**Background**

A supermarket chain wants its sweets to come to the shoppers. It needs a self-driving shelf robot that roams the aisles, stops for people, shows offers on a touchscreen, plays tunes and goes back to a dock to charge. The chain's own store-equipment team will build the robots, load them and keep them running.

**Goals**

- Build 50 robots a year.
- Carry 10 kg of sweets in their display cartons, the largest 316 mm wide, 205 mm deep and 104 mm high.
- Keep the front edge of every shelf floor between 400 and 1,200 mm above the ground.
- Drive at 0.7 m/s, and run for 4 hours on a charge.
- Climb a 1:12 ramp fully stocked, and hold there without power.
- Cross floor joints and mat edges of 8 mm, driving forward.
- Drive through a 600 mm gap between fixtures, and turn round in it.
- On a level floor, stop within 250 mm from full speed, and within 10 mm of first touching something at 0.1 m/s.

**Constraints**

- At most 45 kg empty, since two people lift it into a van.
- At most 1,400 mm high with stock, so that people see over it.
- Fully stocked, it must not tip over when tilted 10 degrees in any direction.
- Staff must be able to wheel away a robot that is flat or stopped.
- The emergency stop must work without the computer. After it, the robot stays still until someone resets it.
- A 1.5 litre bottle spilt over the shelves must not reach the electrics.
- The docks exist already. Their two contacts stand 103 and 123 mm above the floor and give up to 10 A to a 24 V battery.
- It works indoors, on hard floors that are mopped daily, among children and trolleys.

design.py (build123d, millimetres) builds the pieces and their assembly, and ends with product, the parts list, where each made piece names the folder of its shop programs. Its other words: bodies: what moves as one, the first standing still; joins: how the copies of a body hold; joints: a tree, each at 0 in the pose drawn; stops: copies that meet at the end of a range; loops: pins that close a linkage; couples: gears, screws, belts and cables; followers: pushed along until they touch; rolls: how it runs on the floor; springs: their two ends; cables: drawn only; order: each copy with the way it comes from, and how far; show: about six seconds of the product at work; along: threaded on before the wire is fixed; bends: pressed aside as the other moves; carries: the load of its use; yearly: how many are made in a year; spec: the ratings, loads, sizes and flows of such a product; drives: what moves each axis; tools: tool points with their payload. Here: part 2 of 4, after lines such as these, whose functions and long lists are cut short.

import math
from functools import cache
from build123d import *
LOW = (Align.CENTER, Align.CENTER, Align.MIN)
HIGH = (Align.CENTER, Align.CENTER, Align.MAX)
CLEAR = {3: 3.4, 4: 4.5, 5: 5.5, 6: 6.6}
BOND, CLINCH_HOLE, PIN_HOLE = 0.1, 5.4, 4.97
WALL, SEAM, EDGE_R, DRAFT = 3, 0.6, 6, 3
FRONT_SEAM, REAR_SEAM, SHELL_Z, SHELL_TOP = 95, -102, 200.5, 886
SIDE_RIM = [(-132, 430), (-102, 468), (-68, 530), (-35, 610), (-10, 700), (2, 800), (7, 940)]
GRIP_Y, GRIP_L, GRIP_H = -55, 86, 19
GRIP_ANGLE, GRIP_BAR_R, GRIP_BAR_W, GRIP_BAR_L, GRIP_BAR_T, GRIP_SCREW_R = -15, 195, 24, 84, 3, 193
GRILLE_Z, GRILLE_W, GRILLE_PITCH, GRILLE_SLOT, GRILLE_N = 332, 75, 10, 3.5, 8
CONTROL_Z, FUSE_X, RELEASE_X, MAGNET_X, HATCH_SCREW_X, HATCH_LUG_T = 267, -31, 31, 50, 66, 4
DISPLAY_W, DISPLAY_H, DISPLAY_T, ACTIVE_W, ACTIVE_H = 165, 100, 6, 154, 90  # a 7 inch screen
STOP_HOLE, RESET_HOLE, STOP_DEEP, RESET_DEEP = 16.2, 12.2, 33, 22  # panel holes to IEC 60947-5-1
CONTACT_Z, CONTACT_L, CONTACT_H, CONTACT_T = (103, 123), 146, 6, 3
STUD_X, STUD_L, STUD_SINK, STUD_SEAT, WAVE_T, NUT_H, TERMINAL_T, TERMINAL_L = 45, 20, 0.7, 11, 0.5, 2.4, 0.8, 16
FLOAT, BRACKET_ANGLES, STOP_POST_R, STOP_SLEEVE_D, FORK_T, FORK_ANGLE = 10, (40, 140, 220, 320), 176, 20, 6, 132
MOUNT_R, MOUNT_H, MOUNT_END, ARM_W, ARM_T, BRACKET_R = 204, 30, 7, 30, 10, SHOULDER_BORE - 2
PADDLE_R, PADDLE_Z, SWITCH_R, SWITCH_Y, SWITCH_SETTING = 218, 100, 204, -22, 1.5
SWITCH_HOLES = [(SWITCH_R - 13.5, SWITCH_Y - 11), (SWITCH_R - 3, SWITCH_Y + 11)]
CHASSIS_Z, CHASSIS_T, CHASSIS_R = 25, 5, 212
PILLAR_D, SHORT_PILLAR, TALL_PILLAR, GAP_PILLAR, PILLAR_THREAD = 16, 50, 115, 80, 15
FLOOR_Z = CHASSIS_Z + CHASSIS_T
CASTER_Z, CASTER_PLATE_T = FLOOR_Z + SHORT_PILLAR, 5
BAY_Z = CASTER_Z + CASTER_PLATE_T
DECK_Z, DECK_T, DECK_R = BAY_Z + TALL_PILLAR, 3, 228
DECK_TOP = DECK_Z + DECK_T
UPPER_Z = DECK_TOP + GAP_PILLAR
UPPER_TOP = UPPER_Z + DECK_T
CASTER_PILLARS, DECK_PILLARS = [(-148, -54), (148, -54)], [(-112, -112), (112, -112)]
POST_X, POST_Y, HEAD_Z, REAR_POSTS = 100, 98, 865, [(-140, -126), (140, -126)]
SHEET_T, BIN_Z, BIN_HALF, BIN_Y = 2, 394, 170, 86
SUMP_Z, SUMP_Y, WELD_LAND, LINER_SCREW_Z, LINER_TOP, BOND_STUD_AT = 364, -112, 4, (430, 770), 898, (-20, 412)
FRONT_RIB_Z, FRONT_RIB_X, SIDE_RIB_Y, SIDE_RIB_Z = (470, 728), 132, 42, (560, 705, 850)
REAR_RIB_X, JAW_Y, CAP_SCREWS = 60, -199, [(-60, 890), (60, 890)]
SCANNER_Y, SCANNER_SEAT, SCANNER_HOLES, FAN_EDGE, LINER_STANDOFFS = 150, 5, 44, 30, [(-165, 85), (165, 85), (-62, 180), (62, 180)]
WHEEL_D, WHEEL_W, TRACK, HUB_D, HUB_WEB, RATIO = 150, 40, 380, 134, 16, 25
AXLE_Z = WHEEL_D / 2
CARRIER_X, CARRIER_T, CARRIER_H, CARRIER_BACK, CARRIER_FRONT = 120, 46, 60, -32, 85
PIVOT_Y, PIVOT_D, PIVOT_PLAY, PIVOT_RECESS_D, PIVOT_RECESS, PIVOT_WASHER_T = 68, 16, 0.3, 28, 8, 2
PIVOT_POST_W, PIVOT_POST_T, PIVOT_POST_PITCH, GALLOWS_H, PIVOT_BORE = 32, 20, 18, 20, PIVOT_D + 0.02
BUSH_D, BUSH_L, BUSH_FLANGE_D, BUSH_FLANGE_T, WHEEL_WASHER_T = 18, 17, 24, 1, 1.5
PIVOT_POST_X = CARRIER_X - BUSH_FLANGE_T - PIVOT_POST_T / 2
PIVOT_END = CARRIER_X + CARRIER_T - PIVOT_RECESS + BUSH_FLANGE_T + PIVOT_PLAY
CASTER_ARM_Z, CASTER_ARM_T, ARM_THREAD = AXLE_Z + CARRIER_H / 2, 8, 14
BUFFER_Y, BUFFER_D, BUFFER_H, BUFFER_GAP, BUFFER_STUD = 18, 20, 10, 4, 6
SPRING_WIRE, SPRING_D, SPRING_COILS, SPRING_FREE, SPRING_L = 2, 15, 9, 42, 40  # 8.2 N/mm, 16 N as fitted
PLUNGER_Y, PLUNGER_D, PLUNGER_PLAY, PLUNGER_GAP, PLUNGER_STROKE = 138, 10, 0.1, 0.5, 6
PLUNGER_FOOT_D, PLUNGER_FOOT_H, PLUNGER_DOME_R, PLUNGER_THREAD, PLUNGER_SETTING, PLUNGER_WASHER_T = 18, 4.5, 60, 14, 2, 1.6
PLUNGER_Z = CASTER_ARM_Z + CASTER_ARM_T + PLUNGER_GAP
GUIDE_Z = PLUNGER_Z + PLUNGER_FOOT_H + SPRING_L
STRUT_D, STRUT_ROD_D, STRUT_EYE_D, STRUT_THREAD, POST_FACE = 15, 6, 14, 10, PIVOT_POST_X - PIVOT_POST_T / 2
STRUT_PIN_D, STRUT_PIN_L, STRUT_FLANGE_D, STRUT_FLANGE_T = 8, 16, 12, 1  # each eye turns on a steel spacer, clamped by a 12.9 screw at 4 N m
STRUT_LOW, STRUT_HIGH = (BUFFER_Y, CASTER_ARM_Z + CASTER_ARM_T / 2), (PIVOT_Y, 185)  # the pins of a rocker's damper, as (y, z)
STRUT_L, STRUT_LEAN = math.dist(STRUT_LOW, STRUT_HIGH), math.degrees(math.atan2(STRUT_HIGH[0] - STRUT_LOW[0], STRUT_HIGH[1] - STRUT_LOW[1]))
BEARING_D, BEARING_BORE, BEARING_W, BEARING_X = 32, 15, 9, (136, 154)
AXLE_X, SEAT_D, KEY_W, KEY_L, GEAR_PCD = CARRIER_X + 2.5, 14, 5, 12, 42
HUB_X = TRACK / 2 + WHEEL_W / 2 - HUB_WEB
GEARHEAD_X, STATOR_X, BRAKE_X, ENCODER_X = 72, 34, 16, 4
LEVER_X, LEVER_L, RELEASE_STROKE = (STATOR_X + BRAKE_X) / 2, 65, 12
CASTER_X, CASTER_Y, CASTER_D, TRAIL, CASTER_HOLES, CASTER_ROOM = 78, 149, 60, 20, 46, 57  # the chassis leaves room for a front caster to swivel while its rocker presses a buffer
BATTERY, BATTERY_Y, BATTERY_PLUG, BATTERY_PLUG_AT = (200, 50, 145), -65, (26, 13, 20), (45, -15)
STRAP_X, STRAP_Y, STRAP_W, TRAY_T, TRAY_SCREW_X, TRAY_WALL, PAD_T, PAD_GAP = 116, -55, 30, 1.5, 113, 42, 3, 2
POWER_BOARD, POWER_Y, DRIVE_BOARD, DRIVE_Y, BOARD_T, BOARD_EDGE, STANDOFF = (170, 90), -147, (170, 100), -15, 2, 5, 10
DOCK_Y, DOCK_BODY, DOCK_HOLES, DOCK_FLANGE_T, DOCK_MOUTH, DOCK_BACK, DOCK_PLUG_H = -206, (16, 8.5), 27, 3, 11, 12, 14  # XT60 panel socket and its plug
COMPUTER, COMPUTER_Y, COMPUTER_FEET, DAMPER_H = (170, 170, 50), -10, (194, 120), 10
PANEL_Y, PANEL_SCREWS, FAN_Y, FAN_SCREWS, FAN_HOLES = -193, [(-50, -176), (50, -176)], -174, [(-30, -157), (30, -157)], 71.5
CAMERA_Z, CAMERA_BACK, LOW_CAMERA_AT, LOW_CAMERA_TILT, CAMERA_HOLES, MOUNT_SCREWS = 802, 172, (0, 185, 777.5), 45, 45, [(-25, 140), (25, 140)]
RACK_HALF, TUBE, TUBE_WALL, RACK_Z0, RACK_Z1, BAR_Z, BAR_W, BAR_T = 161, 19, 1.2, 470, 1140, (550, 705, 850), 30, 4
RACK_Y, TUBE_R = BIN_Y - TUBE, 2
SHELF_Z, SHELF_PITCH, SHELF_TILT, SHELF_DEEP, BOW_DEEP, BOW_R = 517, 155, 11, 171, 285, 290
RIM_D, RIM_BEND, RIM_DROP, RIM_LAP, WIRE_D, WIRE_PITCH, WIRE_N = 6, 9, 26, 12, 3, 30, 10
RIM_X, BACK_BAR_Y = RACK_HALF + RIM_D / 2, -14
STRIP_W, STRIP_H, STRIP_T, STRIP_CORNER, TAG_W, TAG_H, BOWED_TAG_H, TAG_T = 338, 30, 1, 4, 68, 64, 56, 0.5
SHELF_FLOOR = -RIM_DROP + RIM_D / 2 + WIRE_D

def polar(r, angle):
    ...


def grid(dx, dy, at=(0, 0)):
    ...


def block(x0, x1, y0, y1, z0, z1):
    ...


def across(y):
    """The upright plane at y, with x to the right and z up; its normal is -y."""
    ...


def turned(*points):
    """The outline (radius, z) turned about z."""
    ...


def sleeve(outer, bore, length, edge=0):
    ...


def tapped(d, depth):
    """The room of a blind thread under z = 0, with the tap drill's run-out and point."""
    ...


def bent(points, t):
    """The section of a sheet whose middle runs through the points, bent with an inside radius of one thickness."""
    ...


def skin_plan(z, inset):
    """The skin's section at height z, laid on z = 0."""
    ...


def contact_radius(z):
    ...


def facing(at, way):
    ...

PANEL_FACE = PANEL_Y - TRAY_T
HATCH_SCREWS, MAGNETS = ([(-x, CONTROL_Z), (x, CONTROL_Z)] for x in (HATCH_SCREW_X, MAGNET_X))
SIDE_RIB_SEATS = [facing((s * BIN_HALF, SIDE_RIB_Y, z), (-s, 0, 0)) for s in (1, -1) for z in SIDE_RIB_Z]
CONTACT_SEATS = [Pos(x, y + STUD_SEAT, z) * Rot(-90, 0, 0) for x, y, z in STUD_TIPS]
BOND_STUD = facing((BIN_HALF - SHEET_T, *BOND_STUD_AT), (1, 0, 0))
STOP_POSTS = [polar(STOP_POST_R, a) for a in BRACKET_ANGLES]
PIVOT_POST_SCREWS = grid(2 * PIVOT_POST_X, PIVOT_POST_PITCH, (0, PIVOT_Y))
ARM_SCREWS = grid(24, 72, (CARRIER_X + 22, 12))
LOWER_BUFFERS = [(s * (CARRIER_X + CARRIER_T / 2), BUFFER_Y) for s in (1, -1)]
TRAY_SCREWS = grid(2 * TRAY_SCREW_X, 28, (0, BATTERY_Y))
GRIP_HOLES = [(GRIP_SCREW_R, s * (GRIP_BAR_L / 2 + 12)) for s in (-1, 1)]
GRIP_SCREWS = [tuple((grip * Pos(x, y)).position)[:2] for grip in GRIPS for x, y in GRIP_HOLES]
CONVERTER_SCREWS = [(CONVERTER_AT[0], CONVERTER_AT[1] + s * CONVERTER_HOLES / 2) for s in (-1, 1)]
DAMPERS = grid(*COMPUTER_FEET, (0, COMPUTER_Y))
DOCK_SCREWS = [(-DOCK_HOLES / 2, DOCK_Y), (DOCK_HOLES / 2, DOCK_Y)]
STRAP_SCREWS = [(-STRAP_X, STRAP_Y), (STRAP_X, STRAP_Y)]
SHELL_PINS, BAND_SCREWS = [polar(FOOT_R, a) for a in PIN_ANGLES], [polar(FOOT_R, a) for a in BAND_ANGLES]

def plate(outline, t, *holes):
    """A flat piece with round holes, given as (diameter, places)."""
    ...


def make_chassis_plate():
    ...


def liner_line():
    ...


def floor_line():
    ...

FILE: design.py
def angle_line(y, z, height, t, feet):
    """An upright sheet behind y, on a foot that points to the front."""
    return [(y - t / 2, z + height), (y - t / 2, z + t / 2), (feet[0][1] + 8, z + t / 2)]


def tray_line():
    reach, z = BATTERY[1] / 2 + PAD_GAP + SHEET_T / 2, CHASSIS_Z - SHEET_T / 2
    return [(BATTERY_Y - reach, CHASSIS_Z + TRAY_WALL), (BATTERY_Y - reach, z), (BATTERY_Y + reach, z), (BATTERY_Y + reach, CHASSIS_Z + TRAY_WALL)]


def strap_line():
    x, z, top = BATTERY[0] / 2 + PAD_GAP + TRAY_T / 2, BAY_Z + TRAY_T / 2, CHASSIS_Z + BATTERY[2] + PAD_GAP + TRAY_T / 2
    return [(-STRAP_X - 8, z), (-x, z), (-x, top), (x, top), (x, z), (STRAP_X + 8, z)]


def grip_line():
    y, z, top = GRIP_BAR_L / 2, DECK_TOP + GRIP_BAR_T / 2, SHELL_Z + GRIP_H + GRIP_BAR_T / 2 - 0.5
    return [(-y - 20, z), (-y, z), (-y, top), (y, top), (y, z), (y + 20, z)]


PANEL_LINE, FAN_LINE = angle_line(PANEL_Y, DECK_TOP, 79, TRAY_T, PANEL_SCREWS), angle_line(FAN_Y, UPPER_TOP, 92, SHEET_T, FAN_SCREWS)


def make_bin_liner():
    with BuildPart() as liner:
        extrude(Pos(0, 0, SUMP_Z - WELD_LAND) * bent(liner_line(), SHEET_T), LINER_TOP - SUMP_Z + WELD_LAND, dir=(0, 0, 1))
        add(block(-250, 250, -250, REAR_SEAM + 1, BIN_Z + SHEET_T + WELD_LAND, LINER_TOP), mode=Mode.SUBTRACT)
        with BuildSketch(Plane.YZ):
            with BuildLine():
                rim = Spline(SIDE_RIM)
                Polyline(rim @ 1, (SIDE_RIM[0][0], SIDE_RIM[-1][1]), rim @ 0)
            make_face()
        extrude(amount=200, both=True, mode=Mode.SUBTRACT)
        with BuildSketch(across(BIN_Y)):
            with Locations(*((s * POST_X, z) for s in (-1, 1) for z in LINER_SCREW_Z + BAR_Z)):
                Circle(CLEAR[6] / 2)
            with Locations(*((s * FRONT_RIB_X, z) for s in (-1, 1) for z in FRONT_RIB_Z), *CAP_SCREWS):
                Circle(CLEAR[4] / 2)
        extrude(amount=-SHEET_T, mode=Mode.SUBTRACT)
        with Locations(*SIDE_RIB_SEATS):
            Cylinder(CLEAR[4] / 2, SHEET_T, align=LOW, mode=Mode.SUBTRACT)
        with Locations(BOND_STUD):
            Cylinder(2, SHEET_T, align=LOW, mode=Mode.SUBTRACT)
    return liner.part


def make_bin_floor():
    """Welded tight into the liner, its low part is a tray of two litres with no hole in it. Its high part lies dry under the rear shell's ledge, on the rear posts."""
    half = BIN_HALF - SHEET_T
    with BuildPart() as floor:
        extrude(Plane.YZ * bent(floor_line(), SHEET_T), half, both=True)
        fillet(floor.edges().filter_by(Axis.Z).group_by(Axis.Y)[-1], SHEET_T)
        with BuildSketch(Plane.XY.offset(BIN_Z)):
            with Locations((0, SUMP_Y - WELD_LAND)):
                Rectangle(400, 140, align=(Align.CENTER, Align.MAX))
            add(skin_plan(BIN_Z, WALL + 8), mode=Mode.SUBTRACT)
            with Locations(*REAR_POSTS):
                Circle(CLEAR[5] / 2)
        extrude(amount=SHEET_T, mode=Mode.SUBTRACT)
    return floor.part


def angle_bracket(width, line, t, feet, face):
    """An angle with holes in its foot and the cut-outs of face in its upright."""
    y, z = line[1]
    with BuildPart() as bracket:
        extrude(Plane.YZ * bent(line, t), width / 2, both=True)
        extrude(across(y) * face, t, both=True, mode=Mode.SUBTRACT)
        with Locations(*((*p, z) for p in feet)):
            Cylinder(CLEAR[4] / 2, t, mode=Mode.SUBTRACT)
    return bracket.part


def make_service_panel():
    with BuildSketch() as face:
        with Locations((0, CONTROL_Z)):
            Rectangle(30, 22)
        with Locations((FUSE_X, CONTROL_Z)):
            Circle(8)
        with Locations((RELEASE_X, CONTROL_Z)):
            Circle(6.1)
        with Locations(*HATCH_SCREWS):
            Circle(CLINCH_HOLE / 2)
    return angle_bracket(2 * HATCH_SCREW_X + 20, PANEL_LINE, TRAY_T, PANEL_SCREWS, face.sketch)


def make_fan_bracket():
    with BuildSketch() as face:
        with Locations((0, GRILLE_Z + 2)):
            for r in (14, 23, 32):
                with PolarLocations(0, 4):
                    SlotArc(Edge.make_circle(r, start_angle=math.degrees(4.5 / r), end_angle=90 - math.degrees(4.5 / r)), 6)
            with GridLocations(FAN_HOLES, FAN_HOLES, 2, 2):  # 80 mm fan
                Circle(CLINCH_HOLE / 2)
    return angle_bracket(88, FAN_LINE, SHEET_T, FAN_SCREWS, face.sketch)


def make_battery_tray():
    """It is screwed under the chassis, and comes down with the battery in it."""
    with BuildPart() as tray:
        extrude(Plane.YZ * bent(tray_line(), SHEET_T), BATTERY[0] / 2 - 5, both=True)
        with BuildSketch(Plane.XY.offset(CHASSIS_Z)):
            with Locations((0, BATTERY_Y)):
                RectangleRounded(2 * TRAY_SCREW_X + 16, BATTERY[1] - 6, 4)
            with Locations(*TRAY_SCREWS):
                Circle(CLEAR[5] / 2, mode=Mode.SUBTRACT)
        extrude(amount=-SHEET_T)
    return tray.part


def make_battery_strap():
    with BuildPart() as strap:
        extrude(across(STRAP_Y) * bent(strap_line(), TRAY_T), STRAP_W / 2, both=True)
        with Locations(*((x, y, BAY_Z) for x, y in STRAP_SCREWS)):
            Cylinder(CLEAR[4] / 2, TRAY_T, align=LOW, mode=Mode.SUBTRACT)
    return strap.part


def make_grip_bar():
    """Behind the hand notch, it takes the fingers' lift into the main deck."""
    with BuildPart() as bar:
        extrude(Plane.YZ.offset(GRIP_BAR_R) * bent(grip_line(), GRIP_BAR_T), GRIP_BAR_W / 2, both=True)
        with Locations(*((x, y, DECK_TOP) for x, y in GRIP_HOLES)):
            Cylinder(CLEAR[4] / 2, GRIP_BAR_T, align=LOW, mode=Mode.SUBTRACT)
    return bar.part


def make_battery_pad():
    return plate(Rectangle(64, 28), PAD_T)


def arched(radius, t, length, height, corner=0):
    """A strip rolled to an inside radius about z, with its middle on -y and its top edge on z = 0."""
    turn = math.degrees(length / (radius + t / 2))
    with BuildPart() as strip:
        with BuildSketch(Plane.XZ.rotated((0, 0, -90 - turn / 2))):
            with Locations((radius, 0)):
                Rectangle(t, height, align=(Align.MIN, Align.MAX))
        revolve(axis=Axis.Z, revolution_arc=turn)
        if corner:
            fillet(strip.edges().sort_by(SortBy.LENGTH)[:4], corner)
    return strip.part


def charging_strip(z):
    with BuildPart() as strip:
        add(arched(contact_radius(z), CONTACT_T, CONTACT_L, CONTACT_H))
        with Locations(*(facing((x, 0, -CONTACT_H / 2), (0, -1, 0)) for x in (-STUD_X, STUD_X))):
            Cylinder(1.5, 300, align=LOW, mode=Mode.SUBTRACT)
    return strip.part


def make_lower_charging_strip():
    return charging_strip(CONTACT_Z[0])


def make_upper_charging_strip():
    return charging_strip(CONTACT_Z[1])


# ---- Turned and milled pieces

def pillar(d, length):
    with BuildPart() as part:
        Cylinder(d / 2, length, align=LOW)
        chamfer(part.edges().filter_by(GeomType.CIRCLE), 0.4)
        with Locations(Pos(0, 0, length), Rot(180, 0, 0)):
            add(tapped(6, PILLAR_THREAD), mode=Mode.SUBTRACT)
    return part.part


def make_short_pillar():
    return pillar(PILLAR_D, SHORT_PILLAR)


def make_tall_pillar():
    return pillar(PILLAR_D, TALL_PILLAR)


def make_gap_pillar():
    return pillar(PILLAR_D, GAP_PILLAR)


def make_pivot_shaft():
    return pillar(PIVOT_D, 2 * PIVOT_END)


POST_FOOT, POST_HEAD, BUFFER_SEAT = FLOOR_Z - AXLE_Z, DECK_Z - AXLE_Z, CASTER_ARM_Z + CASTER_ARM_T + BUFFER_GAP + BUFFER_H - AXLE_Z
POST_THREADS = [facing((s * PIVOT_POST_PITCH / 2, y, PIVOT_POST_T / 2), (0, y, 0)) for y in (POST_FOOT, POST_HEAD) for s in (-1, 1)]
BUFFER_THREAD, SET_SCREW_THREAD = facing((BUFFER_Y - PIVOT_Y, BUFFER_SEAT, PIVOT_POST_T / 2), (0, -1, 0)), facing((PIVOT_POST_W / 2, 0, PIVOT_POST_T / 2), (1, 0, 0))
GUIDE_FOOT = GUIDE_Z - AXLE_Z
GUIDE_MOUTH = facing((PLUNGER_Y - PIVOT_Y, GUIDE_FOOT, PIVOT_POST_T / 2), (0, -1, 0))
STRUT_THREADS = [facing((STRUT_HIGH[0] - PIVOT_Y, STRUT_HIGH[1] - AXLE_Z, z), (0, 0, way)) for z, way in ((0, -1), (PIVOT_POST_T, 1))]


def pivot_post_outline():
    half, tip, top = PIVOT_POST_W / 2, BUFFER_Y - PIVOT_Y - BUFFER_D / 2, BUFFER_SEAT + GALLOWS_H
    nose, guide = PLUNGER_Y - PIVOT_Y + PLUNGER_D, GUIDE_FOOT + GALLOWS_H
    with BuildSketch() as outline:
        Polygon((-half, POST_FOOT), (half, POST_FOOT), (half, GUIDE_FOOT), (nose, GUIDE_FOOT), (nose, guide), (half, guide), (half, POST_HEAD), (-half, POST_HEAD),
                (-half, top), (tip, top), (tip, BUFFER_SEAT), (-half, BUFFER_SEAT), align=None)
        fillet([v for v in outline.vertices() if abs(v.X) == half and POST_FOOT < v.Y < POST_HEAD], 10)
    return outline.sketch


def led_in(d, z0, z1):
    """The room of a bore along z with a lead-in at each end."""
    return turned((0, z0), (d / 2 + 0.5, z0), (d / 2, z0 + 0.5), (d / 2, z1 - 0.5), (d / 2 + 0.5, z1), (0, z1))


def make_pivot_post():
    """The pivot's axis is z; x is forward and y up on the robot. It carries the main deck, the upper buffer on its rear arm and the plunger in its front arm. It is tapped for the damper on both faces, and serves left or right."""
    with BuildPart() as post:
        extrude(pivot_post_outline(), PIVOT_POST_T)
        add(led_in(PIVOT_BORE, 0, PIVOT_POST_T), mode=Mode.SUBTRACT)  # 16 F7 for the h6 shaft
        with Locations(*POST_THREADS):
            add(tapped(6, PILLAR_THREAD), mode=Mode.SUBTRACT)
        with Locations(BUFFER_THREAD):
            add(tapped(6, BUFFER_STUD + 2), mode=Mode.SUBTRACT)
        with Locations(SET_SCREW_THREAD):
            Cylinder(3, PIVOT_POST_W / 2, align=HIGH, mode=Mode.SUBTRACT)
        with Locations(GUIDE_MOUTH):
            add(turned((0, 0), (PLUNGER_D / 2 + 0.5, 0), (PLUNGER_D / 2, -0.5), (PLUNGER_D / 2, -GALLOWS_H), (0, -GALLOWS_H)), mode=Mode.SUBTRACT)  # 10 H7 for the plunger
        with Locations(*STRUT_THREADS):
            Cylinder(2, STRUT_THREAD, align=HIGH, mode=Mode.SUBTRACT)
    return post.part


PLUNGER_SHOULDER = GUIDE_Z + GALLOWS_H - PLUNGER_SETTING - PLUNGER_Z
PLUNGER_L, PLUNGER_RELIEF_D, PLUNGER_RELIEF_W = PLUNGER_SHOULDER + PLUNGER_THREAD, 6.2, 2.5
PLUNGER_SAG = PLUNGER_DOME_R - math.sqrt(PLUNGER_DOME_R ** 2 - (PLUNGER_FOOT_D / 2) ** 2)


def make_plunger():
    """Its domed foot stands on z = 0; the nut on its M8 end holds the spring's preload and sets the gap over the caster arm."""
    foot, stem, neck, relief = PLUNGER_FOOT_D / 2, (PLUNGER_D - PLUNGER_PLAY) / 2, PLUNGER_RELIEF_D / 2, PLUNGER_SHOULDER + PLUNGER_RELIEF_W
    with BuildPart() as plunger:
        with BuildSketch(Plane.XZ):
            with BuildLine():
                dome = TangentArc((0, 0), (foot, PLUNGER_SAG), tangent=(1, 0))
                Polyline(dome @ 1, (foot, PLUNGER_FOOT_H), (stem, PLUNGER_FOOT_H), (stem, PLUNGER_SHOULDER - 0.5), (stem - 0.5, PLUNGER_SHOULDER), (neck, PLUNGER_SHOULDER), (neck, relief),
                         (4, relief), (4, PLUNGER_L - 0.8), (3.2, PLUNGER_L), (0, PLUNGER_L), dome @ 0)
            make_face()
        revolve(axis=Axis.Z)
    return plunger.part


def make_rocker_spring():
    return sleeve(SPRING_D, SPRING_D - 2 * SPRING_WIRE, SPRING_L)


GEAR_SCREWS = [polar(GEAR_PCD / 2, 45 + 90 * k) for k in range(4)]
BORE_DEPTH = BEARING_X[1] + BEARING_W - CARRIER_X
ARM_THREADS = [facing((y, s * CARRIER_H / 2, x - CARRIER_X), (0, s, 0)) for s in (1, -1) for x, y in ARM_SCREWS]


def carrier_outline(grow=0):
    with BuildSketch() as outline:
        with Locations(((CARRIER_FRONT + CARRIER_BACK) / 2, 0)):
            RectangleRounded(CARRIER_FRONT - CARRIER_BACK + 2 * grow, CARRIER_H + 2 * grow, 2 + grow)
    return outline.sketch


def make_wheel_carrier():
    """The axle's axis is z, from the gearhead's face; x is forward. It is tapped on both sides, and serves left or right."""
    with BuildPart() as carrier:
        with BuildSketch():
            add(carrier_outline())
            Circle(BEARING_D / 2 - 2, mode=Mode.SUBTRACT)
            with Locations(*GEAR_SCREWS):
                Circle(CLEAR[5] / 2, mode=Mode.SUBTRACT)
        extrude(amount=CARRIER_T)
        add(turned((0, 0), (BEARING_D / 2 + 0.5, 0), (BEARING_D / 2, 0.5), (BEARING_D / 2, BORE_DEPTH), (0, BORE_DEPTH)), mode=Mode.SUBTRACT)  # 32 H7 for bearings 6002
        with Locations((PIVOT_Y, 0)):
            add(led_in(BUSH_D, 0, CARRIER_T - PIVOT_RECESS), mode=Mode.SUBTRACT)  # 18 H7 for the bushes
        with Locations((PIVOT_Y, 0, CARRIER_T)):
            Hole(PIVOT_RECESS_D / 2, PIVOT_RECESS)
        with Locations(*ARM_THREADS):
            add(tapped(6, ARM_THREAD), mode=Mode.SUBTRACT)
    return carrier.part


AXLE_COLLAR, AXLE_JOURNAL, AXLE_L = BEARING_X[0] - AXLE_X, BEARING_X[1] + BEARING_W - AXLE_X, HUB_X + HUB_WEB - 1 - AXLE_X
KEY_AT, KEY_SEAT, AXLE_THREAD = HUB_X + HUB_WEB / 2 - 1 - AXLE_X, 3, 15
SOCKET_D, SOCKET_L, DRIVE_KEY_W, DRIVE_KEYWAY_L = 10, 17, 3, 11
DRIVE_KEYWAY_R = SOCKET_D / 2 + 1.4


def axle_outline():
    r, seat = BEARING_BORE / 2, SEAT_D / 2 - 0.01
    return [(9.5, 0), (10, 0.5), (10, AXLE_COLLAR), (r, AXLE_COLLAR), (r, AXLE_JOURNAL - 1), (seat, AXLE_JOURNAL - 0.1), (seat, AXLE_L - 0.5), (seat - 0.5, AXLE_L)]


def make_axle():
    with BuildPart() as axle:
        add(turned((SOCKET_D / 2 + 0.5, 0), *axle_outline(), (0, AXLE_L), (0, SOCKET_L + 3), (SOCKET_D / 2, SOCKET_L), (SOCKET_D / 2, 0.5)))  # 15 k6 for the bearings
        with Locations((0, 0, AXLE_L)):
            add(tapped(5, AXLE_THREAD), mode=Mode.SUBTRACT)
        with BuildSketch(Plane.YZ.offset(SEAT_D / 2 - KEY_SEAT)):
            with Locations((0, KEY_AT)):
                SlotOverall(KEY_L, KEY_W, rotation=90)  # DIN 6885 A 5 x 5
        extrude(amount=5, mode=Mode.SUBTRACT)
        with BuildSketch():
            Rectangle(DRIVE_KEYWAY_R, DRIVE_KEY_W, align=(Align.MIN, Align.CENTER))  # DIN 6885 keyway for the gearhead's 3 x 3 key
        extrude(amount=DRIVE_KEYWAY_L, mode=Mode.SUBTRACT)
        with BuildSketch(Plane.YZ):
            with Locations((0, DRIVE_KEYWAY_L)):
                Circle(DRIVE_KEY_W / 2)  # the broach runs out into this hole
        extrude(amount=SOCKET_D, mode=Mode.SUBTRACT)
    return axle.part


def make_bearing_spacer():
    return sleeve(20, BEARING_BORE + 0.2, BEARING_X[1] - BEARING_X[0] - BEARING_W, 0.3)


def make_wheel_spacer():
    return sleeve(20, SEAT_D + 0.2, HUB_X - BEARING_X[1] - BEARING_W, 0.3)


def make_bearing_sleeve():
    return sleeve(BEARING_D - 0.1, 28, BEARING_X[0] - CARRIER_X - 2.4, 0.3)


HUB_HOLES, HUB_HOLE_D, HUB_RIM, KEYWAY_R = [polar(40, 30 + 60 * k) for k in range(6)], 25, 4, SEAT_D / 2 + 2.3


def make_wheel_hub():
    r, inner = HUB_D / 2, WHEEL_W - HUB_WEB
    with BuildPart() as hub:
        add(turned((r - HUB_RIM, 0), (r, 0), (r, WHEEL_W), (SEAT_D / 2, WHEEL_W), (SEAT_D / 2, inner + 0.5), (SEAT_D / 2 + 0.5, inner), (r - HUB_RIM, inner)))
        with BuildSketch():
            with Locations(*HUB_HOLES):
                Circle(HUB_HOLE_D / 2)
            Rectangle(KEYWAY_R, KEY_W, align=(Align.MIN, Align.CENTER))
        extrude(amount=WHEEL_W, mode=Mode.SUBTRACT)
    return hub.part


def make_tyre():
    with BuildPart() as tyre:
        add(sleeve(WHEEL_D, HUB_D, WHEEL_W))
        fillet(tyre.edges().filter_by(GeomType.CIRCLE).group_by(SortBy.RADIUS)[-1], 7)
    return tyre.part


def profile_points():
    """The outline of a 20 x 20 extrusion with four 6 mm slots."""
    half = [(3.1, 10), (3.1, 8.2), (5.5, 8.2), (5.5, 6.8), (2.2, 3.5)]
    side = [(10, 9.2), (9.2, 10), *half, *((-x, y) for x, y in half[::-1])]
    return [(round(x * c - y * s, 2), round(x * s + y * c, 2)) for c, s in ((1, 0), (0, 1), (-1, 0), (0, -1)) for x, y in side]


def frame_post(length):
    with BuildPart() as post:
        with BuildSketch():
            Polygon(*profile_points(), align=None)
            Circle(2.1, mode=Mode.SUBTRACT)
        extrude(amount=length)
        with Locations((0, 0, 0), (0, 0, length)):
            Cylinder(2.5, 2 * PILLAR_THREAD, mode=Mode.SUBTRACT)
    return post.part


def make_front_post():
    return frame_post(HEAD_Z - UPPER_TOP)


def make_rear_post():
    return frame_post(BIN_Z - UPPER_TOP)


# ---- Rack

def mitred_tube(length, ends):
    """Square tube along z, length on its long side, which is +x."""
    with BuildPart() as tube:
        with BuildSketch():
            RectangleRounded(TUBE, TUBE, TUBE_R)
            RectangleRounded(TUBE - 2 * TUBE_WALL, TUBE - 2 * TUBE_WALL, TUBE_R - TUBE_WALL, mode=Mode.SUBTRACT)
        extrude(amount=length)
        split(bisect_by=Plane((TUBE / 2, 0, length), z_dir=(1, 0, -1)))
        if ends == 2:
            split(bisect_by=Plane((TUBE / 2, 0, 0), z_dir=(1, 0, 1)))
    return tube.part


def make_rack_post():
    return mitred_tube(RACK_Z1 - RACK_Z0, 1)


def make_rack_top_bar():
    return mitred_tube(2 * RACK_HALF, 2)


def make_rack_cross_bar():
    return plate(Rectangle(2 * (RACK_HALF - TUBE), BAR_W), BAR_T, (CLEAR[6], [(-POST_X, 0), (POST_X, 0)]))


SIGN_Z = (BAR_Z[-1] + BAR_W / 2 + RACK_Z1 - TUBE) / 2


def make_sign():
    """Its two holes lie behind the head cap, and let the cap's screws out with the rack in place."""
    return plate(Rectangle(2 * (RACK_HALF - TUBE - BOND), RACK_Z1 - TUBE - BAR_Z[-1] - BAR_W / 2 - BOND), WALL, (9, [(x, z - SIGN_Z) for x, z in CAP_SCREWS]))


BOW_ANGLE = math.degrees(math.asin((RIM_X - RIM_BEND) / (BOW_R - RIM_BEND)))
BOW_CENTRE = BOW_R - BOW_DEEP
BOW_CORNER = BOW_CENTRE - (BOW_R - RIM_BEND) * math.cos(math.radians(BOW_ANGLE))


def rim_wire(bowed):
    """A shelf's rim: along one side from the post, round the front and back to the other post."""
    with BuildPart() as wire:
        with BuildLine():
            if bowed:
                side = Line((-RIM_X, RIM_LAP), (-RIM_X, BOW_CORNER))
                corner = JernArc(side @ 1, side % 1, RIM_BEND, 90 - BOW_ANGLE)
                bow = JernArc(corner @ 1, corner % 1, BOW_R, 2 * BOW_ANGLE)
                corner = JernArc(bow @ 1, bow % 1, RIM_BEND, 90 - BOW_ANGLE)
                Line(corner @ 1, (RIM_X, RIM_LAP))
            else:
                FilletPolyline((-RIM_X, RIM_LAP), (-RIM_X, -SHELF_DEEP), (RIM_X, -SHELF_DEEP), (RIM_X, RIM_LAP), radius=RIM_BEND)
        with BuildSketch(across(RIM_LAP)):
            with Locations((-RIM_X, 0)):
                Circle(RIM_D / 2)
        sweep()
    return wire.part


def make_bowed_rim_wire():
    return rim_wire(True)


def make_straight_rim_wire():
    return rim_wire(False)


def rod(d, length):
    with BuildPart() as wire:
        Cylinder(d / 2, length, align=LOW)
    return wire.part


WIRE_X = [(k + 0.5) * WIRE_PITCH for k in range(WIRE_N // 2)]
WIRE_START, STRIP_R = BACK_BAR_Y + 6, BOW_R + RIM_D / 2
WIRE_L = [round(WIRE_START - BOW_CENTRE + math.sqrt(STRIP_R ** 2 - x * x) - 0.05, 1) for x in WIRE_X]
WIRE_MITRE = [round(math.degrees(math.asin(x / STRIP_R))) for x in WIRE_X]
FLOOR_WIRE_L = WIRE_START + SHELF_DEEP + RIM_D / 2


def make_back_bar():
    with BuildPart() as bar:
        Box(2 * RACK_HALF, 12, 3, align=HIGH)
    return bar.part


def make_floor_wire():
    return rod(WIRE_D, FLOOR_WIRE_L)


def make_bowed_floor_wire(k):
    """Its end is mitred to meet the bowed strip."""
    with BuildPart() as wire:
        Cylinder(WIRE_D / 2, WIRE_L[k] + WIRE_D, align=LOW)
        split(bisect_by=Plane((0, 0, WIRE_L[k]), z_dir=(-math.tan(math.radians(WIRE_MITRE[k])), 0, -1)))
    return wire.part


BOWED_STRIP_L = round(2 * STRIP_R * math.asin((RIM_X + 1) / STRIP_R))


def make_bowed_price_strip():
    return arched(STRIP_R, STRIP_T, BOWED_STRIP_L, STRIP_H, STRIP_CORNER)


def make_straight_price_strip():
    return plate(RectangleRounded(STRIP_W, STRIP_H, STRIP_CORNER), STRIP_T)


def make_price_tag():
    return plate(Rectangle(TAG_W, TAG_H), TAG_T)


def make_bowed_price_tag():
    return arched(STRIP_R + STRIP_T, TAG_T, TAG_W, BOWED_TAG_H)


# ---- Stock on the shelves: bought cartons, each standing on z = 0 with its front on y = 0

def carton(width, depth, front, side, back):
    with BuildPart() as box:
        with BuildSketch(Plane.YZ):
            dip = [(depth - 25, back), (depth - 40, side), (28, side), (16, front)] if side < min(front, back) else []
            Polygon((0, 0), (depth, 0), (depth, back), *dip, (0, front), align=None)
        extrude(amount=width / 2, both=True)
        add(block(1.5 - width / 2, width / 2 - 1.5, 1.5, depth - 1.5, 1.5, 200), mode=Mode.SUBTRACT)
    return box.part

def bar_carton(width, depth, front, side, back, fill, columns, rows):
    """A carton filled with wrapped bars."""
    across_, along = (width - 4) / columns, (depth - 4) / rows
    with BuildPart() as box:
        add(carton(width, depth, front, side, back))
        with BuildSketch(across(depth / 2)):
            with GridLocations(across_, 0, columns, 1):
                with Locations((0, 1)):
                    RectangleRounded(across_ - 2, fill, min(7, across_ / 4), align=(Align.CENTER, Align.MIN))
        bars = extrude(amount=along / 2 - 1.5, both=True, mode=Mode.PRIVATE)
        with GridLocations(0, along, 1, rows):
            add(bars)
    return box.part


def bottle_carton(width=98, depth=190, front=104, back=116):
    """A carton of three gum bottles in a row, with a scooped front."""
    with BuildPart() as box:
        add(carton(width, depth, front, back, back))
        with BuildSketch(across(2)):
            with Locations((0, front)):
                SlotOverall(124, 72, rotation=90)
        extrude(amount=3, mode=Mode.SUBTRACT)
        for k in range(3):
            with BuildSketch(Plane.XY.offset(1)):
                with Locations((0, 2 + (k + 0.5) * (depth - 4) / 3)):
                    RectangleRounded(width - 14, depth / 3 - 5, 22)
            extrude(amount=front + 3 * k)
            fillet(box.edges(Select.LAST).group_by(Axis.Z)[-1], 10)
    return box.part



@cache
def screw(kind, d, length):
    """ISO 7380 button head, ISO 4762 cap head or ISO 10642 countersunk head; it bears on z = 0."""
    r, key, tip = d / 2, {3: 2, 4: 2.5, 5: 3, 6: 4}[d], [(0, -length), (0.39 * d, -length), (d / 2, -length + 0.12 * d)]
    button, cap = {3: 5.7, 4: 7.6, 5: 9.5, 6: 10.5}[d] / 2, {3: 5.5, 4: 7, 5: 8.5, 6: 10}[d] / 2
    head = {"ISO7380": [(r, 0), (button, 0), (button, 0.08 * d), (0.8 * button, 0.33 * d), (0.45 * button, 0.55 * d), (0, 0.55 * d)],
            "ISO4762": [(r, 0), (cap, 0), (cap, 0.9 * d), (0.9 * cap, d), (0, d)], "ISO10642": [(r, -0.62 * d), (1.12 * d, 0), (0, 0)]}[kind]
    with BuildPart() as part:
        add(turned(*tip, *head))
        with BuildSketch(Plane.XY.offset(head[-1][1])):
            RegularPolygon(key / 2, 6, major_radius=False)
        extrude(amount=-0.33 * d, mode=Mode.SUBTRACT)
    return part.part


def make_set_screw():
    """ISO 4026 M6 x 8, under z = 0."""
    with BuildPart() as part:
        add(turned((0, -8), (2.4, -8), (3, -7.4), (3, 0), (0, 0)))
        with BuildSketch():
            RegularPolygon(1.5, 6, major_radius=False)
        extrude(amount=-3.1, mode=Mode.SUBTRACT)
    return part.part


def make_insert(d, length):
    return turned((d / 2, -length), ((d + 1) / 2, -length), ((d + 1) / 2, 0), (d / 2, 0))


def make_clinch_nut():
    return turned((2, -0.9), (2.7, -0.9), (2.7, 0), (3.95, 0), (3.95, 2), (2, 2))


def make_slot_nut():
    """It lies behind the lips of a slot whose face is z = 0."""
    with BuildPart() as nut:
        with BuildSketch(Plane.XZ):
            Polygon((-5.2, -1.8), (-5.2, -3), (-3.2, -5.2), (3.2, -5.2), (5.2, -3), (5.2, -1.8), (2.9, -1.8), (2.9, -0.8), (-2.9, -0.8), (-2.9, -1.8), align=None)
        extrude(amount=8, both=True)
        Hole(3)
    return nut.part


def make_standoff(length):
    with BuildPart() as standoff:
        with BuildSketch():
            RegularPolygon(2.75, 6, major_radius=False)
        extrude(amount=length)
        Cylinder(1.5, 5, align=HIGH)
        with Locations((0, 0, length)):
            Cylinder(1.5, 7, align=HIGH, mode=Mode.SUBTRACT)
    return standoff.part


def rubber_mount(d, height, thread, stud, socket):
    return turned((0, -stud), (thread / 2, -stud), (thread / 2, 0), (d / 2, 0), (d / 2, height), (thread / 2, height), *([(thread / 2, height - socket)] if socket else []), (0, height - socket))


def make_flanged_bush():
    bore, end = PIVOT_D / 2 + 0.03, BUSH_FLANGE_T - BUSH_L
    return turned((bore, end), (BUSH_D / 2, end), (BUSH_D / 2, 0), (BUSH_FLANGE_D / 2, 0), (BUSH_FLANGE_D / 2, BUSH_FLANGE_T), (bore, BUSH_FLANGE_T))


def make_mount_rubber():
    length = MOUNT_H - 2 * MOUNT_END
    return turned((0, 0), (7.5, 0), (6, 5), (6, length - 5), (7.5, length), (0, length))


def make_mount_end():
    return turned((0, -MOUNT_END), (7.5, -MOUNT_END), (7.5, 0), (2, 0), (2, -6.6), (0, -6.6))


def strut_eye(z):
    """An eye along x, with its bush."""
    return Pos(0.2 - STRUT_PIN_L / 2, 0, z) * Rot(0, 90, 0) * sleeve(STRUT_EYE_D, STRUT_PIN_D + 0.1, STRUT_PIN_L - 0.4)


def make_damper_tube():
    """The damper's lower eye is on z = 0."""
    r, bore = STRUT_D / 2, STRUT_ROD_D / 2 + 0.03
    with BuildPart() as tube:
        add(turned((bore, 24), (r, 24), (r, STRUT_L - 12), (4, STRUT_L - 9), (4, STRUT_L - 5), (0, STRUT_L - 5), (0, STRUT_L - 14), (bore, STRUT_L - 14)))
        add(strut_eye(STRUT_L))
    return tube.part


def make_damper_rod():
    with BuildPart() as piston_rod:
        add(turned((0, 5), (4, 5), (4, 13), (STRUT_ROD_D / 2, 13), (STRUT_ROD_D / 2, STRUT_L - 24), (0, STRUT_L - 24)))
        add(strut_eye(0))
    return piston_rod.part


def make_damper_spacer():
    """Its plain end bears on z = 0, and its flange keeps the eye on."""
    bore, r, flange, top = 4.3 / 2, STRUT_PIN_D / 2, STRUT_FLANGE_D / 2, STRUT_PIN_L + STRUT_FLANGE_T
    return turned((bore, 0), (r, 0), (r, STRUT_PIN_L), (flange, STRUT_PIN_L), (flange, top), (bore, top))


def make_contact_nut():
    with BuildPart() as nut:
        with BuildSketch():
            RegularPolygon(2.75, 6, major_radius=False)
            Circle(1.5, mode=Mode.SUBTRACT)
        extrude(amount=NUT_H)
    return nut.part


def make_ring_terminal():
    """Its barrel points along x."""
    with BuildPart() as terminal:
        with BuildSketch():
            Circle(3.5)
            Rectangle(TERMINAL_L - 6, 3.6, align=(Align.MIN, Align.CENTER))
            Circle(1.6, mode=Mode.SUBTRACT)
        extrude(amount=TERMINAL_T)
        with Locations((TERMINAL_L - 4.5, 0, 2)):
            Cylinder(2.2, 9, rotation=(0, 90, 0))
    return terminal.part


def make_dock_socket():
    """Its flange lies under z = 0, and its mouth points down."""
    with BuildPart() as socket:
        add(Pos(0, 0, -DOCK_FLANGE_T) * with_ears(Pos(0, 0, DOCK_FLANGE_T - DOCK_MOUTH) * rounded_box(*DOCK_BODY, DOCK_MOUTH + DOCK_BACK, 1.5), (DOCK_HOLES + 7, 16), DOCK_FLANGE_T,
                                                  [(x, 0) for x, _ in DOCK_SCREWS], CLEAR[3]))
        with Locations((0, 0, -DOCK_MOUTH)):
            Box(14, 6.5, 8, align=LOW, mode=Mode.SUBTRACT)
    return socket.part


def make_dock_plug():
    with BuildPart() as plug:
        add(Pos(0, 0, -DOCK_PLUG_H) * rounded_box(*DOCK_BODY, DOCK_PLUG_H, 1.5))
        Box(14, 6.54, 7.5, align=LOW)
    return plug.part


def make_wheel_key():
    with BuildPart() as key:
        with BuildSketch(Plane.YZ):
            SlotOverall(KEY_L, KEY_W, rotation=90)
        extrude(amount=KEY_W)
    return key.part


MOTOR_SCREWS = grid(49.5, 49.5)


def make_gearhead():
    face = CARRIER_X - GEARHEAD_X
    with BuildPart() as case:
        add(rounded_box(60, 60, 9, 4))
        add(turned((0, 0), (26, 0), (26, face), (15.99, face), (15.99, face + 2), (0, face + 2)))
        add(turned((0, 0), (11, 0), (11, 6), (19, 6), (19, 30), (5.05, 30), (5.05, face + 2), (0, face + 2)), mode=Mode.SUBTRACT)
        with Locations(*((x, y, face) for x, y in GEAR_SCREWS)):
            Cylinder(2.5, 12, align=HIGH, mode=Mode.SUBTRACT)
        with Locations(*MOTOR_SCREWS):
            Cylinder(2, 9, align=LOW, mode=Mode.SUBTRACT)
    return case.part


def make_gearhead_pinion():
    return sleeve(12, 6, 12)


def make_gearhead_output():
    end = BEARING_X[0] - GEARHEAD_X
    with BuildPart() as output:
        add(turned((0, 19), (18, 19), (18, 29.8), (5, 29.8), (5, end + 1), (4.5, end + 1.5), (0, end + 1.5)))
        with BuildSketch(Plane.YZ):
            with Locations((0, end - 6.5)):
                SlotOverall(10, 3, rotation=90)
        extrude(amount=6.2)
    return output.part


def make_motor_stator():
    length = GEARHEAD_X - STATOR_X
    with BuildPart() as stator:
        add(Pos(0, 0, length - 4) * with_ears(rod(50, 4), (60, 60), 4, MOTOR_SCREWS, CLEAR[4]))
        add(turned((0, 0), (29, 0), (30, 1), (30, length), (10.98, length), (10.98, length + 2), (0, length + 2)))
        with Locations((0, 0, 4)):
            Cylinder(18.5, length - 8, align=LOW, mode=Mode.SUBTRACT)
        Hole(3.05)
    return stator.part


def make_motor_rotor():
    length, back = GEARHEAD_X - STATOR_X, ENCODER_X + 3 - STATOR_X
    return turned((0, back), (3, back), (3, 4.2), (18, 4.2), (18, length - 4.2), (3, length - 4.2), (3, length + 18.5), (0, length + 18.5))


def make_motor_brake():
    with BuildPart() as brake:
        add(sleeve(46, 6.1, STATOR_X - BRAKE_X))
        with Locations((-23, 0, LEVER_X - BRAKE_X), (23, 0, LEVER_X - BRAKE_X)):
            Cylinder(2.05, 10, rotation=(0, 90, 0), mode=Mode.SUBTRACT)
    return brake.part


def make_brake_lever():
    """The brake's own hand release: a yoke on two pins, which lie along x."""
    with BuildPart() as lever:
        with BuildSketch():
            Circle(27)
            with Locations((0, 20)):
                Rectangle(8, LEVER_L - 14, align=(Align.CENTER, Align.MIN))
            Circle(23.3, mode=Mode.SUBTRACT)
            with Locations((0, -4)):
                Rectangle(60, 30, align=(Align.CENTER, Align.MAX), mode=Mode.SUBTRACT)
            with Locations((0, LEVER_L)):
                Circle(1.2, mode=Mode.SUBTRACT)
        extrude(amount=2.5, both=True)
        with Locations((-22, 0), (22, 0)):
            Cylinder(2, 6, rotation=(0, 90, 0))
    return lever.part


def make_release_guide():
    """It stands in a panel's hole, with its flange on z = 0."""
    end = -14 - RELEASE_STROKE
    return turned((1, end - 4), (6, end - 4), (6, 0), (8, 0), (8, 2), (3.05, 2), (3.05, -10), (4.5, -10), (4.5, end), (1, end))


def make_release_grip():
    end = -14 - RELEASE_STROKE
    with BuildPart() as grip:
        add(turned((0, end), (4.45, end), (4.45, end + 4), (3, end + 4), (3, 11), (0, 11)))
        with BuildSketch(Plane.XY.offset(11)):
            SlotOverall(20, 8)
        extrude(amount=5)
    return grip.part


def make_battery():
    with BuildPart() as pack:
        add(rounded_box(*BATTERY, 6))
        with Locations((*BATTERY_PLUG_AT, BATTERY[2])):
            Box(21, 10, 8, align=HIGH, mode=Mode.SUBTRACT)  # socket for an XT90 2+2 plug
    return pack.part


def make_battery_plug():
    with BuildPart() as plug:
        add(rounded_box(*BATTERY_PLUG, 2))
        Box(21, 10.04, 7.5, align=HIGH)
    return plug.part


def make_motor_encoder():
    length = BRAKE_X - ENCODER_X
    return turned((0, 0), (18, 0), (19, 1), (19, length), (3.05, length), (3.05, 2.5), (0, 2.5))


def make_caster_top():
    """It hangs under z = 0."""
    with BuildPart() as top:
        with BuildSketch():
            RectangleRounded(60, 60, 6)
            with GridLocations(CASTER_HOLES, CASTER_HOLES, 2, 2):
                Circle(CLEAR[5] / 2, mode=Mode.SUBTRACT)
        extrude(amount=-3)
        add(turned((0, -3), (0, -15.6), (9, -15.6), (9, -13.1), (5, -13.1), (5, -8), (21, -8), (21, -3)))
    return top.part


def make_caster_fork():
    drop = CASTER_D / 2 - CASTER_Z
    with BuildPart() as fork:
        with BuildSketch(Plane.YZ):
            Polygon((14, -12), (-15, -12), (-TRAIL - 8, drop), (-TRAIL - 5, drop - 8), (5 - TRAIL, drop - 8), align=None)
        extrude(amount=15, both=True)
        Box(25, 100, 200, mode=Mode.SUBTRACT)
        add(turned((5.05, -13), (21, -13), (21, -8.05), (5.05, -8.05)))
        with Locations((0, -TRAIL, drop)):
            Cylinder(4, 34, rotation=(0, 90, 0))
    return fork.part


def make_caster_wheel():
    with BuildPart() as wheel:
        Cylinder(CASTER_D / 2, 22)
        fillet(wheel.edges().filter_by(GeomType.CIRCLE), 6)
        Cylinder(8, 24.6)
        Hole(4.05)
    return wheel.part


def make_bumper_switch():
    with BuildPart() as switch:
        add(block(SWITCH_R - 16.5, SWITCH_R, SWITCH_Y - 14, SWITCH_Y + 14, 0, 10))
        with Locations(*SWITCH_HOLES):
            Hole(1.6)
    return switch.part


def make_switch_lever():
    x, y = SWITCH_R, SWITCH_Y - 13
    with BuildPart() as lever:
        with BuildSketch(Plane.XY.offset(3)):
            Polygon((x, y), (x + 0.4, y), (x + 0.4, y + 2), (PADDLE_R - 0.1, 0), (PADDLE_R - 0.5, 0.1), (x, y + 2.1), align=None)
        extrude(amount=4)
    return lever.part


def rounded_box(x, y, z, r):
    with BuildPart() as box:
        with BuildSketch():
            RectangleRounded(x, y, r)
        extrude(amount=z)
    return box.part


def with_ears(body, ears, t, places, d):
    """A case on a mounting flange with holes."""
    with BuildPart() as unit:
        add(body)
        add(rounded_box(*ears, t, 3))
        with Locations(*places):
            Cylinder(d / 2, t, align=LOW, mode=Mode.SUBTRACT)
    return unit.part


def with_threads(body, places, d, depth):
    """A case with tapped holes in its underside."""
    with BuildPart() as unit:
        add(body)
        with Locations(*places):
            Cylinder(d / 2, depth, align=LOW, mode=Mode.SUBTRACT)
    return unit.part


def make_scanner():
    with BuildPart() as scanner:
        add(with_threads(rounded_box(60, 60, 50, 5), grid(SCANNER_HOLES, SCANNER_HOLES), 3, 8))
        add(turned((0, 50), (26, 50), (23, 84), (21, 86), (0, 86)))
    return scanner.part


def make_depth_camera():
    with BuildPart() as camera:
        add(with_threads(rounded_box(99, 23, 20, 8), [(-CAMERA_HOLES / 2, 0), (CAMERA_HOLES / 2, 0)], 3, 6))
        with Locations((-28, 0, 20), (0, 0, 20), (28, 0, 20)):
            Cylinder(5, 2, mode=Mode.SUBTRACT)
    return camera.part


def make_touchscreen():
    with BuildPart() as screen:
        Box(DISPLAY_W, DISPLAY_H, DISPLAY_T, align=LOW)
        Box(120, 60, 7, align=HIGH)
    return screen.part


def make_fan():
    with BuildPart() as fan:
        with BuildSketch():
            RectangleRounded(80, 80, 4)
            Circle(38, mode=Mode.SUBTRACT)
            Circle(16)
            with PolarLocations(27, 7):
                Rectangle(25, 2.5, rotation=20)
            with GridLocations(FAN_HOLES, FAN_HOLES, 2, 2):
                Circle(CLEAR[4] / 2, mode=Mode.SUBTRACT)
        extrude(amount=25)
    return fan.part


def make_fan_guard():
    with BuildPart() as guard:
        with BuildSketch():
            for r in (38, 30, 22, 14, 6):
                Circle(r + 0.75)
                Circle(r - 0.75, mode=Mode.SUBTRACT)
            for angle in (45, -45):
                Rectangle(FAN_HOLES * math.sqrt(2), 3, rotation=angle)
            with GridLocations(FAN_HOLES, FAN_HOLES, 2, 2):
                Circle(4)
                Circle(CLEAR[4] / 2, mode=Mode.SUBTRACT)
        extrude(amount=1.5)
    return guard.part


def make_main_switch():
    with BuildPart() as switch:
        Box(33, 25, 2, align=LOW)
        Box(26, 18, 7, align=LOW)
        Box(29.8, 21.8, 24, align=HIGH)
        with BuildSketch(Plane.XZ):
            Polygon((-15.4, -TRAY_T), (-14.9, -7), (14.9, -7), (15.4, -TRAY_T), align=None)
        extrude(amount=4, both=True)
    return switch.part


def panel_part(d, behind, head_d, head):
    """A round part that stands in a panel's hole, with its head on z = 0."""
    return turned((0, -behind), (d / 2, -behind), (d / 2, 0), (head_d / 2, 0), (head_d / 2, head - 1), (head_d / 2 - 1, head), (0, head))


def make_sonar():
    """The barb of its rubber sleeve snaps behind the wall."""
    return turned((0, -14), (7.5, -14), (8.6, -WALL), (8, -WALL), (8, 0), (9.5, 0), (9.5, 1), (8.5, 2), (0, 2))


def make_grommet(length, width):
    """It lines a slot in a deck that stands on z = 0."""
    with BuildPart() as grommet:
        with BuildSketch(Plane.XY.offset(-1.5), Plane.XY.offset(DECK_T)):
            SlotOverall(length + 3, width + 3)
        extrude(amount=1.5)
        with BuildSketch():
            SlotOverall(length, width)
        extrude(amount=DECK_T)
        with BuildSketch():
            SlotOverall(length - 4, width - 4)
        extrude(amount=10, both=True, mode=Mode.SUBTRACT)
    return grommet.part


def make_cable_clamp():
    with BuildPart() as clamp:
        Box(24, 16, 8.5, align=LOW)
        with Locations((0, 0, 1.5)):
            Box(19, 16, 5.5, align=LOW, mode=Mode.SUBTRACT)
    return clamp.part


def lock_nut(d, flats, height):
    with BuildPart() as nut:
        with BuildSketch():
            RegularPolygon(flats / 2, 6, major_radius=False)
        extrude(amount=0.64 * height)
        add(turned((0, 0.64 * height), (0.47 * flats, 0.64 * height), (0.4 * flats, height), (0, height)))
        Cylinder(d / 2, height, align=LOW, mode=Mode.SUBTRACT)
    return nut.part


def make_stop_button():
    """Its contacts and terminals are the part behind the thread."""
    return turned((0, -STOP_DEEP), (6, -STOP_DEEP), (6, 5 - STOP_DEEP), (7.3, 5 - STOP_DEEP), (7.3, -12), (8, -12), (8, 0), (10, 0), (10, 2), (7, 2), (7, 5), (12, 5), (12, 9), (9, 12), (0, 13))


def make_reset_button():
    return turned((0, -RESET_DEEP), (5, -RESET_DEEP), (5, -12), (6, -12), (6, 0), (7, 0), (7, 0.8), (6, 1.5), (4.5, 1.5), (4.5, 1), (0, 1))


def make_panel_nut(d):
    with BuildPart() as nut:
        with BuildSketch():
            RegularPolygon(d / 2 + 1.5, 6, major_radius=False)
            Circle(d / 2, mode=Mode.SUBTRACT)
        extrude(amount=-3)
    return nut.part


def make_antenna():
    return turned((0, 0), (14, 0), (14, 8), (5, 14), (3.5, 110), (0, 111))


# ---- Places

SIDES = [Location(), Rot(0, 0, 180)]
CORNERS = [Rot(0, 0, a) for a in BRACKET_ANGLES]
SHELVES = [Pos(0, RACK_Y, SHELF_Z + k * SHELF_PITCH) * Rot(SHELF_TILT, 0, 0) for k in range(5)]
BOWED, STRAIGHT = SHELVES[:3], SHELVES[3:]
CARTON_X, BOWED_TAG_X, TAG_X = (-100, -1, 100), (-76, -90, -108), ((-130, -16, 98), (-88, -10, 92))
FAN_SEATS = grid(FAN_HOLES, FAN_HOLES, (0, GRILLE_Z + 2))
SLOT_NUT_Z = sorted(LINER_SCREW_Z + BAR_Z)
FLIPS = [Pos(0, 0, AXLE_Z), Pos(0, 0, AXLE_Z) * Rot(0, 180, 0)]
PIVOT_POSTS = [Pos(s * PIVOT_POST_X - PIVOT_POST_T / 2, PIVOT_Y, AXLE_Z) * Plane.YZ.location for s in (1, -1)]
PLUNGERS = [(s * PIVOT_POST_X, PLUNGER_Y) for s in (1, -1)]
STRUTS = [Pos(s * (POST_FACE - STRUT_PIN_L / 2), *STRUT_LOW) * Rot(-STRUT_LEAN, 0, 0) for s in (1, -1)]
STRUT_PINS = [facing((s * POST_FACE, *pin), (-s, 0, 0)) for s in (1, -1) for pin in (STRUT_HIGH, STRUT_LOW)]
TERMINALS = [CONTACT_SEATS[k] * Pos(0, 0, WAVE_T + NUT_H) * Rot(0, 0, turn) for k, turn in ((0, 0), (3, 180))]
JAM_NUTS = [seat * Pos(0, 0, WAVE_T + NUT_H + gap) for seat, gap in zip(CONTACT_SEATS, (TERMINAL_T, 0, 0, TERMINAL_T))]
DOCK_SOCKET, DOCK_PLUG = Pos(0, DOCK_Y, CASTER_Z), Pos(0, DOCK_Y, CASTER_Z - DOCK_MOUTH)
SWITCH_SEATS = [corner * Pos(0, 0, z) for corner, z in zip(CORNERS, (CASTER_Z, CASTER_Z, BAY_Z, BAY_Z))]
BATTERY_TOP, RELEASE = CHASSIS_Z + BATTERY[2], Pos(RELEASE_X, PANEL_FACE, CONTROL_Z) * Rot(90, 0, 0)
PACK_PLUG = Pos(0, BATTERY_Y, BATTERY_TOP) * Pos(*BATTERY_PLUG_AT)
COMPUTER_Z = UPPER_TOP + DAMPER_H
POWER_Z, DRIVE_Z = BAY_Z + STANDOFF, DECK_TOP + STANDOFF
HEAD_CLAMP_Z, STOP_CLAMP_AT = (450, 660), (151, 520)


def up(points, z):
    return [Pos(x, y, z) for x, y in points]


def down(points, z):
    return [Pos(x, y, z) * Rot(180, 0, 0) for x, y in points]


def rearward(points, y):
    """Places at (x, z) on the plane y, with their own z to the rear."""
    return [Pos(x, y, z) * Rot(90, 0, 0) for x, z in points]


def on_posts(heights, y):
    return rearward([(x, z) for z in heights for x in (-POST_X, POST_X)], y)


def on_axles(*stations):
    """Places along the right axle, then along the left, with their own z outward."""
    return [side * Pos(x, 0, AXLE_Z) * Plane.YZ.location for side in SIDES for x in stations]


def on_pivot(x, y=PIVOT_Y):
    """A place on the right rocker and the same on the left, with their own z outward and x forward."""
    return [flip * Pos(x, y) * Plane.YZ.location for flip in FLIPS]


def on_bow(shelf, x, width):
    """The place of a carton whose front corner meets the bowed rim."""
    return shelf * Pos(x, BOW_CENTRE - math.sqrt((BOW_R - RIM_D / 2) ** 2 - (abs(x) + width / 2) ** 2), SHELF_FLOOR)


def on_shelf(shelf, x):
    return shelf * Pos(x, RIM_D / 2 - SHELF_DEEP, SHELF_FLOOR)


def on_top_bar(x):
    """The place of a carton that stands behind the top shelf's rim and lies on the rack's top bar."""
    foot = (on_shelf(SHELVES[-1], x) * Pos(0, 3.5)).position
    reach = Vector(x, RACK_Y + TUBE_R, RACK_Z1 - TUBE_R) - foot
    return Pos(foot) * Rot(math.degrees(math.atan2(reach.Z, reach.Y) + math.asin(TUBE_R / reach.length)), 0, 0)


def floor_wires(shelves, *offsets):
    return [shelf * Pos(s * x, WIRE_START, SHELF_FLOOR - WIRE_D / 2) * Rot(90, 0, 90 - 90 * s) for shelf in shelves for x in offsets for s in (-1, 1)]


def put(places, piece):
    return [place * piece for place in places]


CLINCHED = {"Fan bracket": [facing((x, FAN_Y, z), (0, 1, 0)) for x, z in FAN_SEATS], "Service panel": [facing((x, PANEL_Y, z), (0, 1, 0)) for x, z in HATCH_SCREWS],
            "Main deck": down(BAND_SCREWS + PANEL_SCREWS + CONVERTER_SCREWS + GRIP_SCREWS, DECK_Z), "Electronics deck": down(DAMPERS + FAN_SCREWS, UPPER_Z)}

if __name__ == "__main__":
    pillar_screw, post_screw = screw("ISO7380", 6, 16), screw("ISO7380", 5, 16)
    m3x6, m4x6, m4x8, m4x10, m3x14 = screw("ISO7380", 3, 6), screw("ISO7380", 4, 6), screw("ISO7380", 4, 8), screw("ISO7380", 4, 10), screw("ISO7380", 3, 14)
    assembly = Compound(children=[
        Pos(0, 0, CHASSIS_Z) * make_chassis_plate(),  # Chassis plate-1
        *put(up(STOP_POSTS + CASTER_PILLARS, FLOOR_Z), make_short_pillar()),  # Short pillar
        *put(up(DECK_PILLARS, BAY_Z), make_tall_pillar()),  # Tall pillar
        *put(down(STOP_POSTS + CASTER_PILLARS + PIVOT_POST_SCREWS, CHASSIS_Z), pillar_screw),  # Chassis screw with thread lock
        *put(PIVOT_POSTS, make_pivot_post()),  # Pivot post
        on_pivot(-PIVOT_END)[0] * make_pivot_shaft(),  # Pivot shaft-1
        *put([post * SET_SCREW_THREAD for post in PIVOT_POSTS], make_set_screw()),  # Pivot set screw with thread lock
        *put(up(LOWER_BUFFERS, FLOOR_Z) + [post * BUFFER_THREAD for post in PIVOT_POSTS], rubber_mount(BUFFER_D, BUFFER_H, 6, BUFFER_STUD, 0)),  # Bump stop
        *put(up(PLUNGERS, PLUNGER_Z), make_plunger()),  # Plunger
        *put(up(PLUNGERS, GUIDE_Z - SPRING_L), make_rocker_spring()),  # Rocker spring
        *put(up(PLUNGERS, GUIDE_Z + GALLOWS_H), sleeve(16, 8.4, PLUNGER_WASHER_T)),  # Plunger washer
        *put(up(PLUNGERS, GUIDE_Z + GALLOWS_H + PLUNGER_WASHER_T), lock_nut(8, 13, 9.2)),  # Plunger nut
        *put(STRUTS, make_damper_tube()),  # Damper tube
        *put(STRUTS, make_damper_rod()),  # Damper rod
        *put(STRUT_PINS, make_damper_spacer()),  # Damper spacer
        *put([pin * Pos(0, 0, STRUT_PIN_L + STRUT_FLANGE_T) for pin in STRUT_PINS], screw("ISO4762", 4, 25)),  # Damper screw with thread lock
        *put(on_pivot(CARRIER_X, 0), make_wheel_carrier()),  # Wheel carrier
        *put([at * Rot(180, 0, 0) for at in on_pivot(CARRIER_X)] + on_pivot(CARRIER_X + CARRIER_T - PIVOT_RECESS), make_flanged_bush()),  # Flanged bush
        *put(on_pivot(PIVOT_END), sleeve(22, CLEAR[6], PIVOT_WASHER_T)),  # Pivot washer
        *put(on_pivot(PIVOT_END + PIVOT_WASHER_T), screw("ISO7380", 6, 12)),  # Pivot screw with thread lock
        *put(on_axles(*BEARING_X), sleeve(BEARING_D, 20.9, BEARING_W)),  # Bearing outer ring
        *put(on_axles(*BEARING_X), sleeve(20.4, BEARING_BORE, BEARING_W)),  # Bearing inner ring
        *put(on_axles(BEARING_X[0] + BEARING_W), make_bearing_spacer()),  # Bearing spacer
        *put(on_axles(CARRIER_X + 2.2), make_bearing_sleeve()),  # Bearing sleeve
        *put(on_axles(AXLE_X), make_axle()),  # Axle
        *put(on_axles(BEARING_X[1] + BEARING_W), make_wheel_spacer()),  # Wheel spacer
        *put([at * Pos(SEAT_D / 2 - KEY_SEAT, 0, KEY_AT) for at in on_axles(AXLE_X)], make_wheel_key()),  # Wheel key
        *put(on_axles((TRACK - WHEEL_W) / 2), make_wheel_hub()),  # Wheel hub
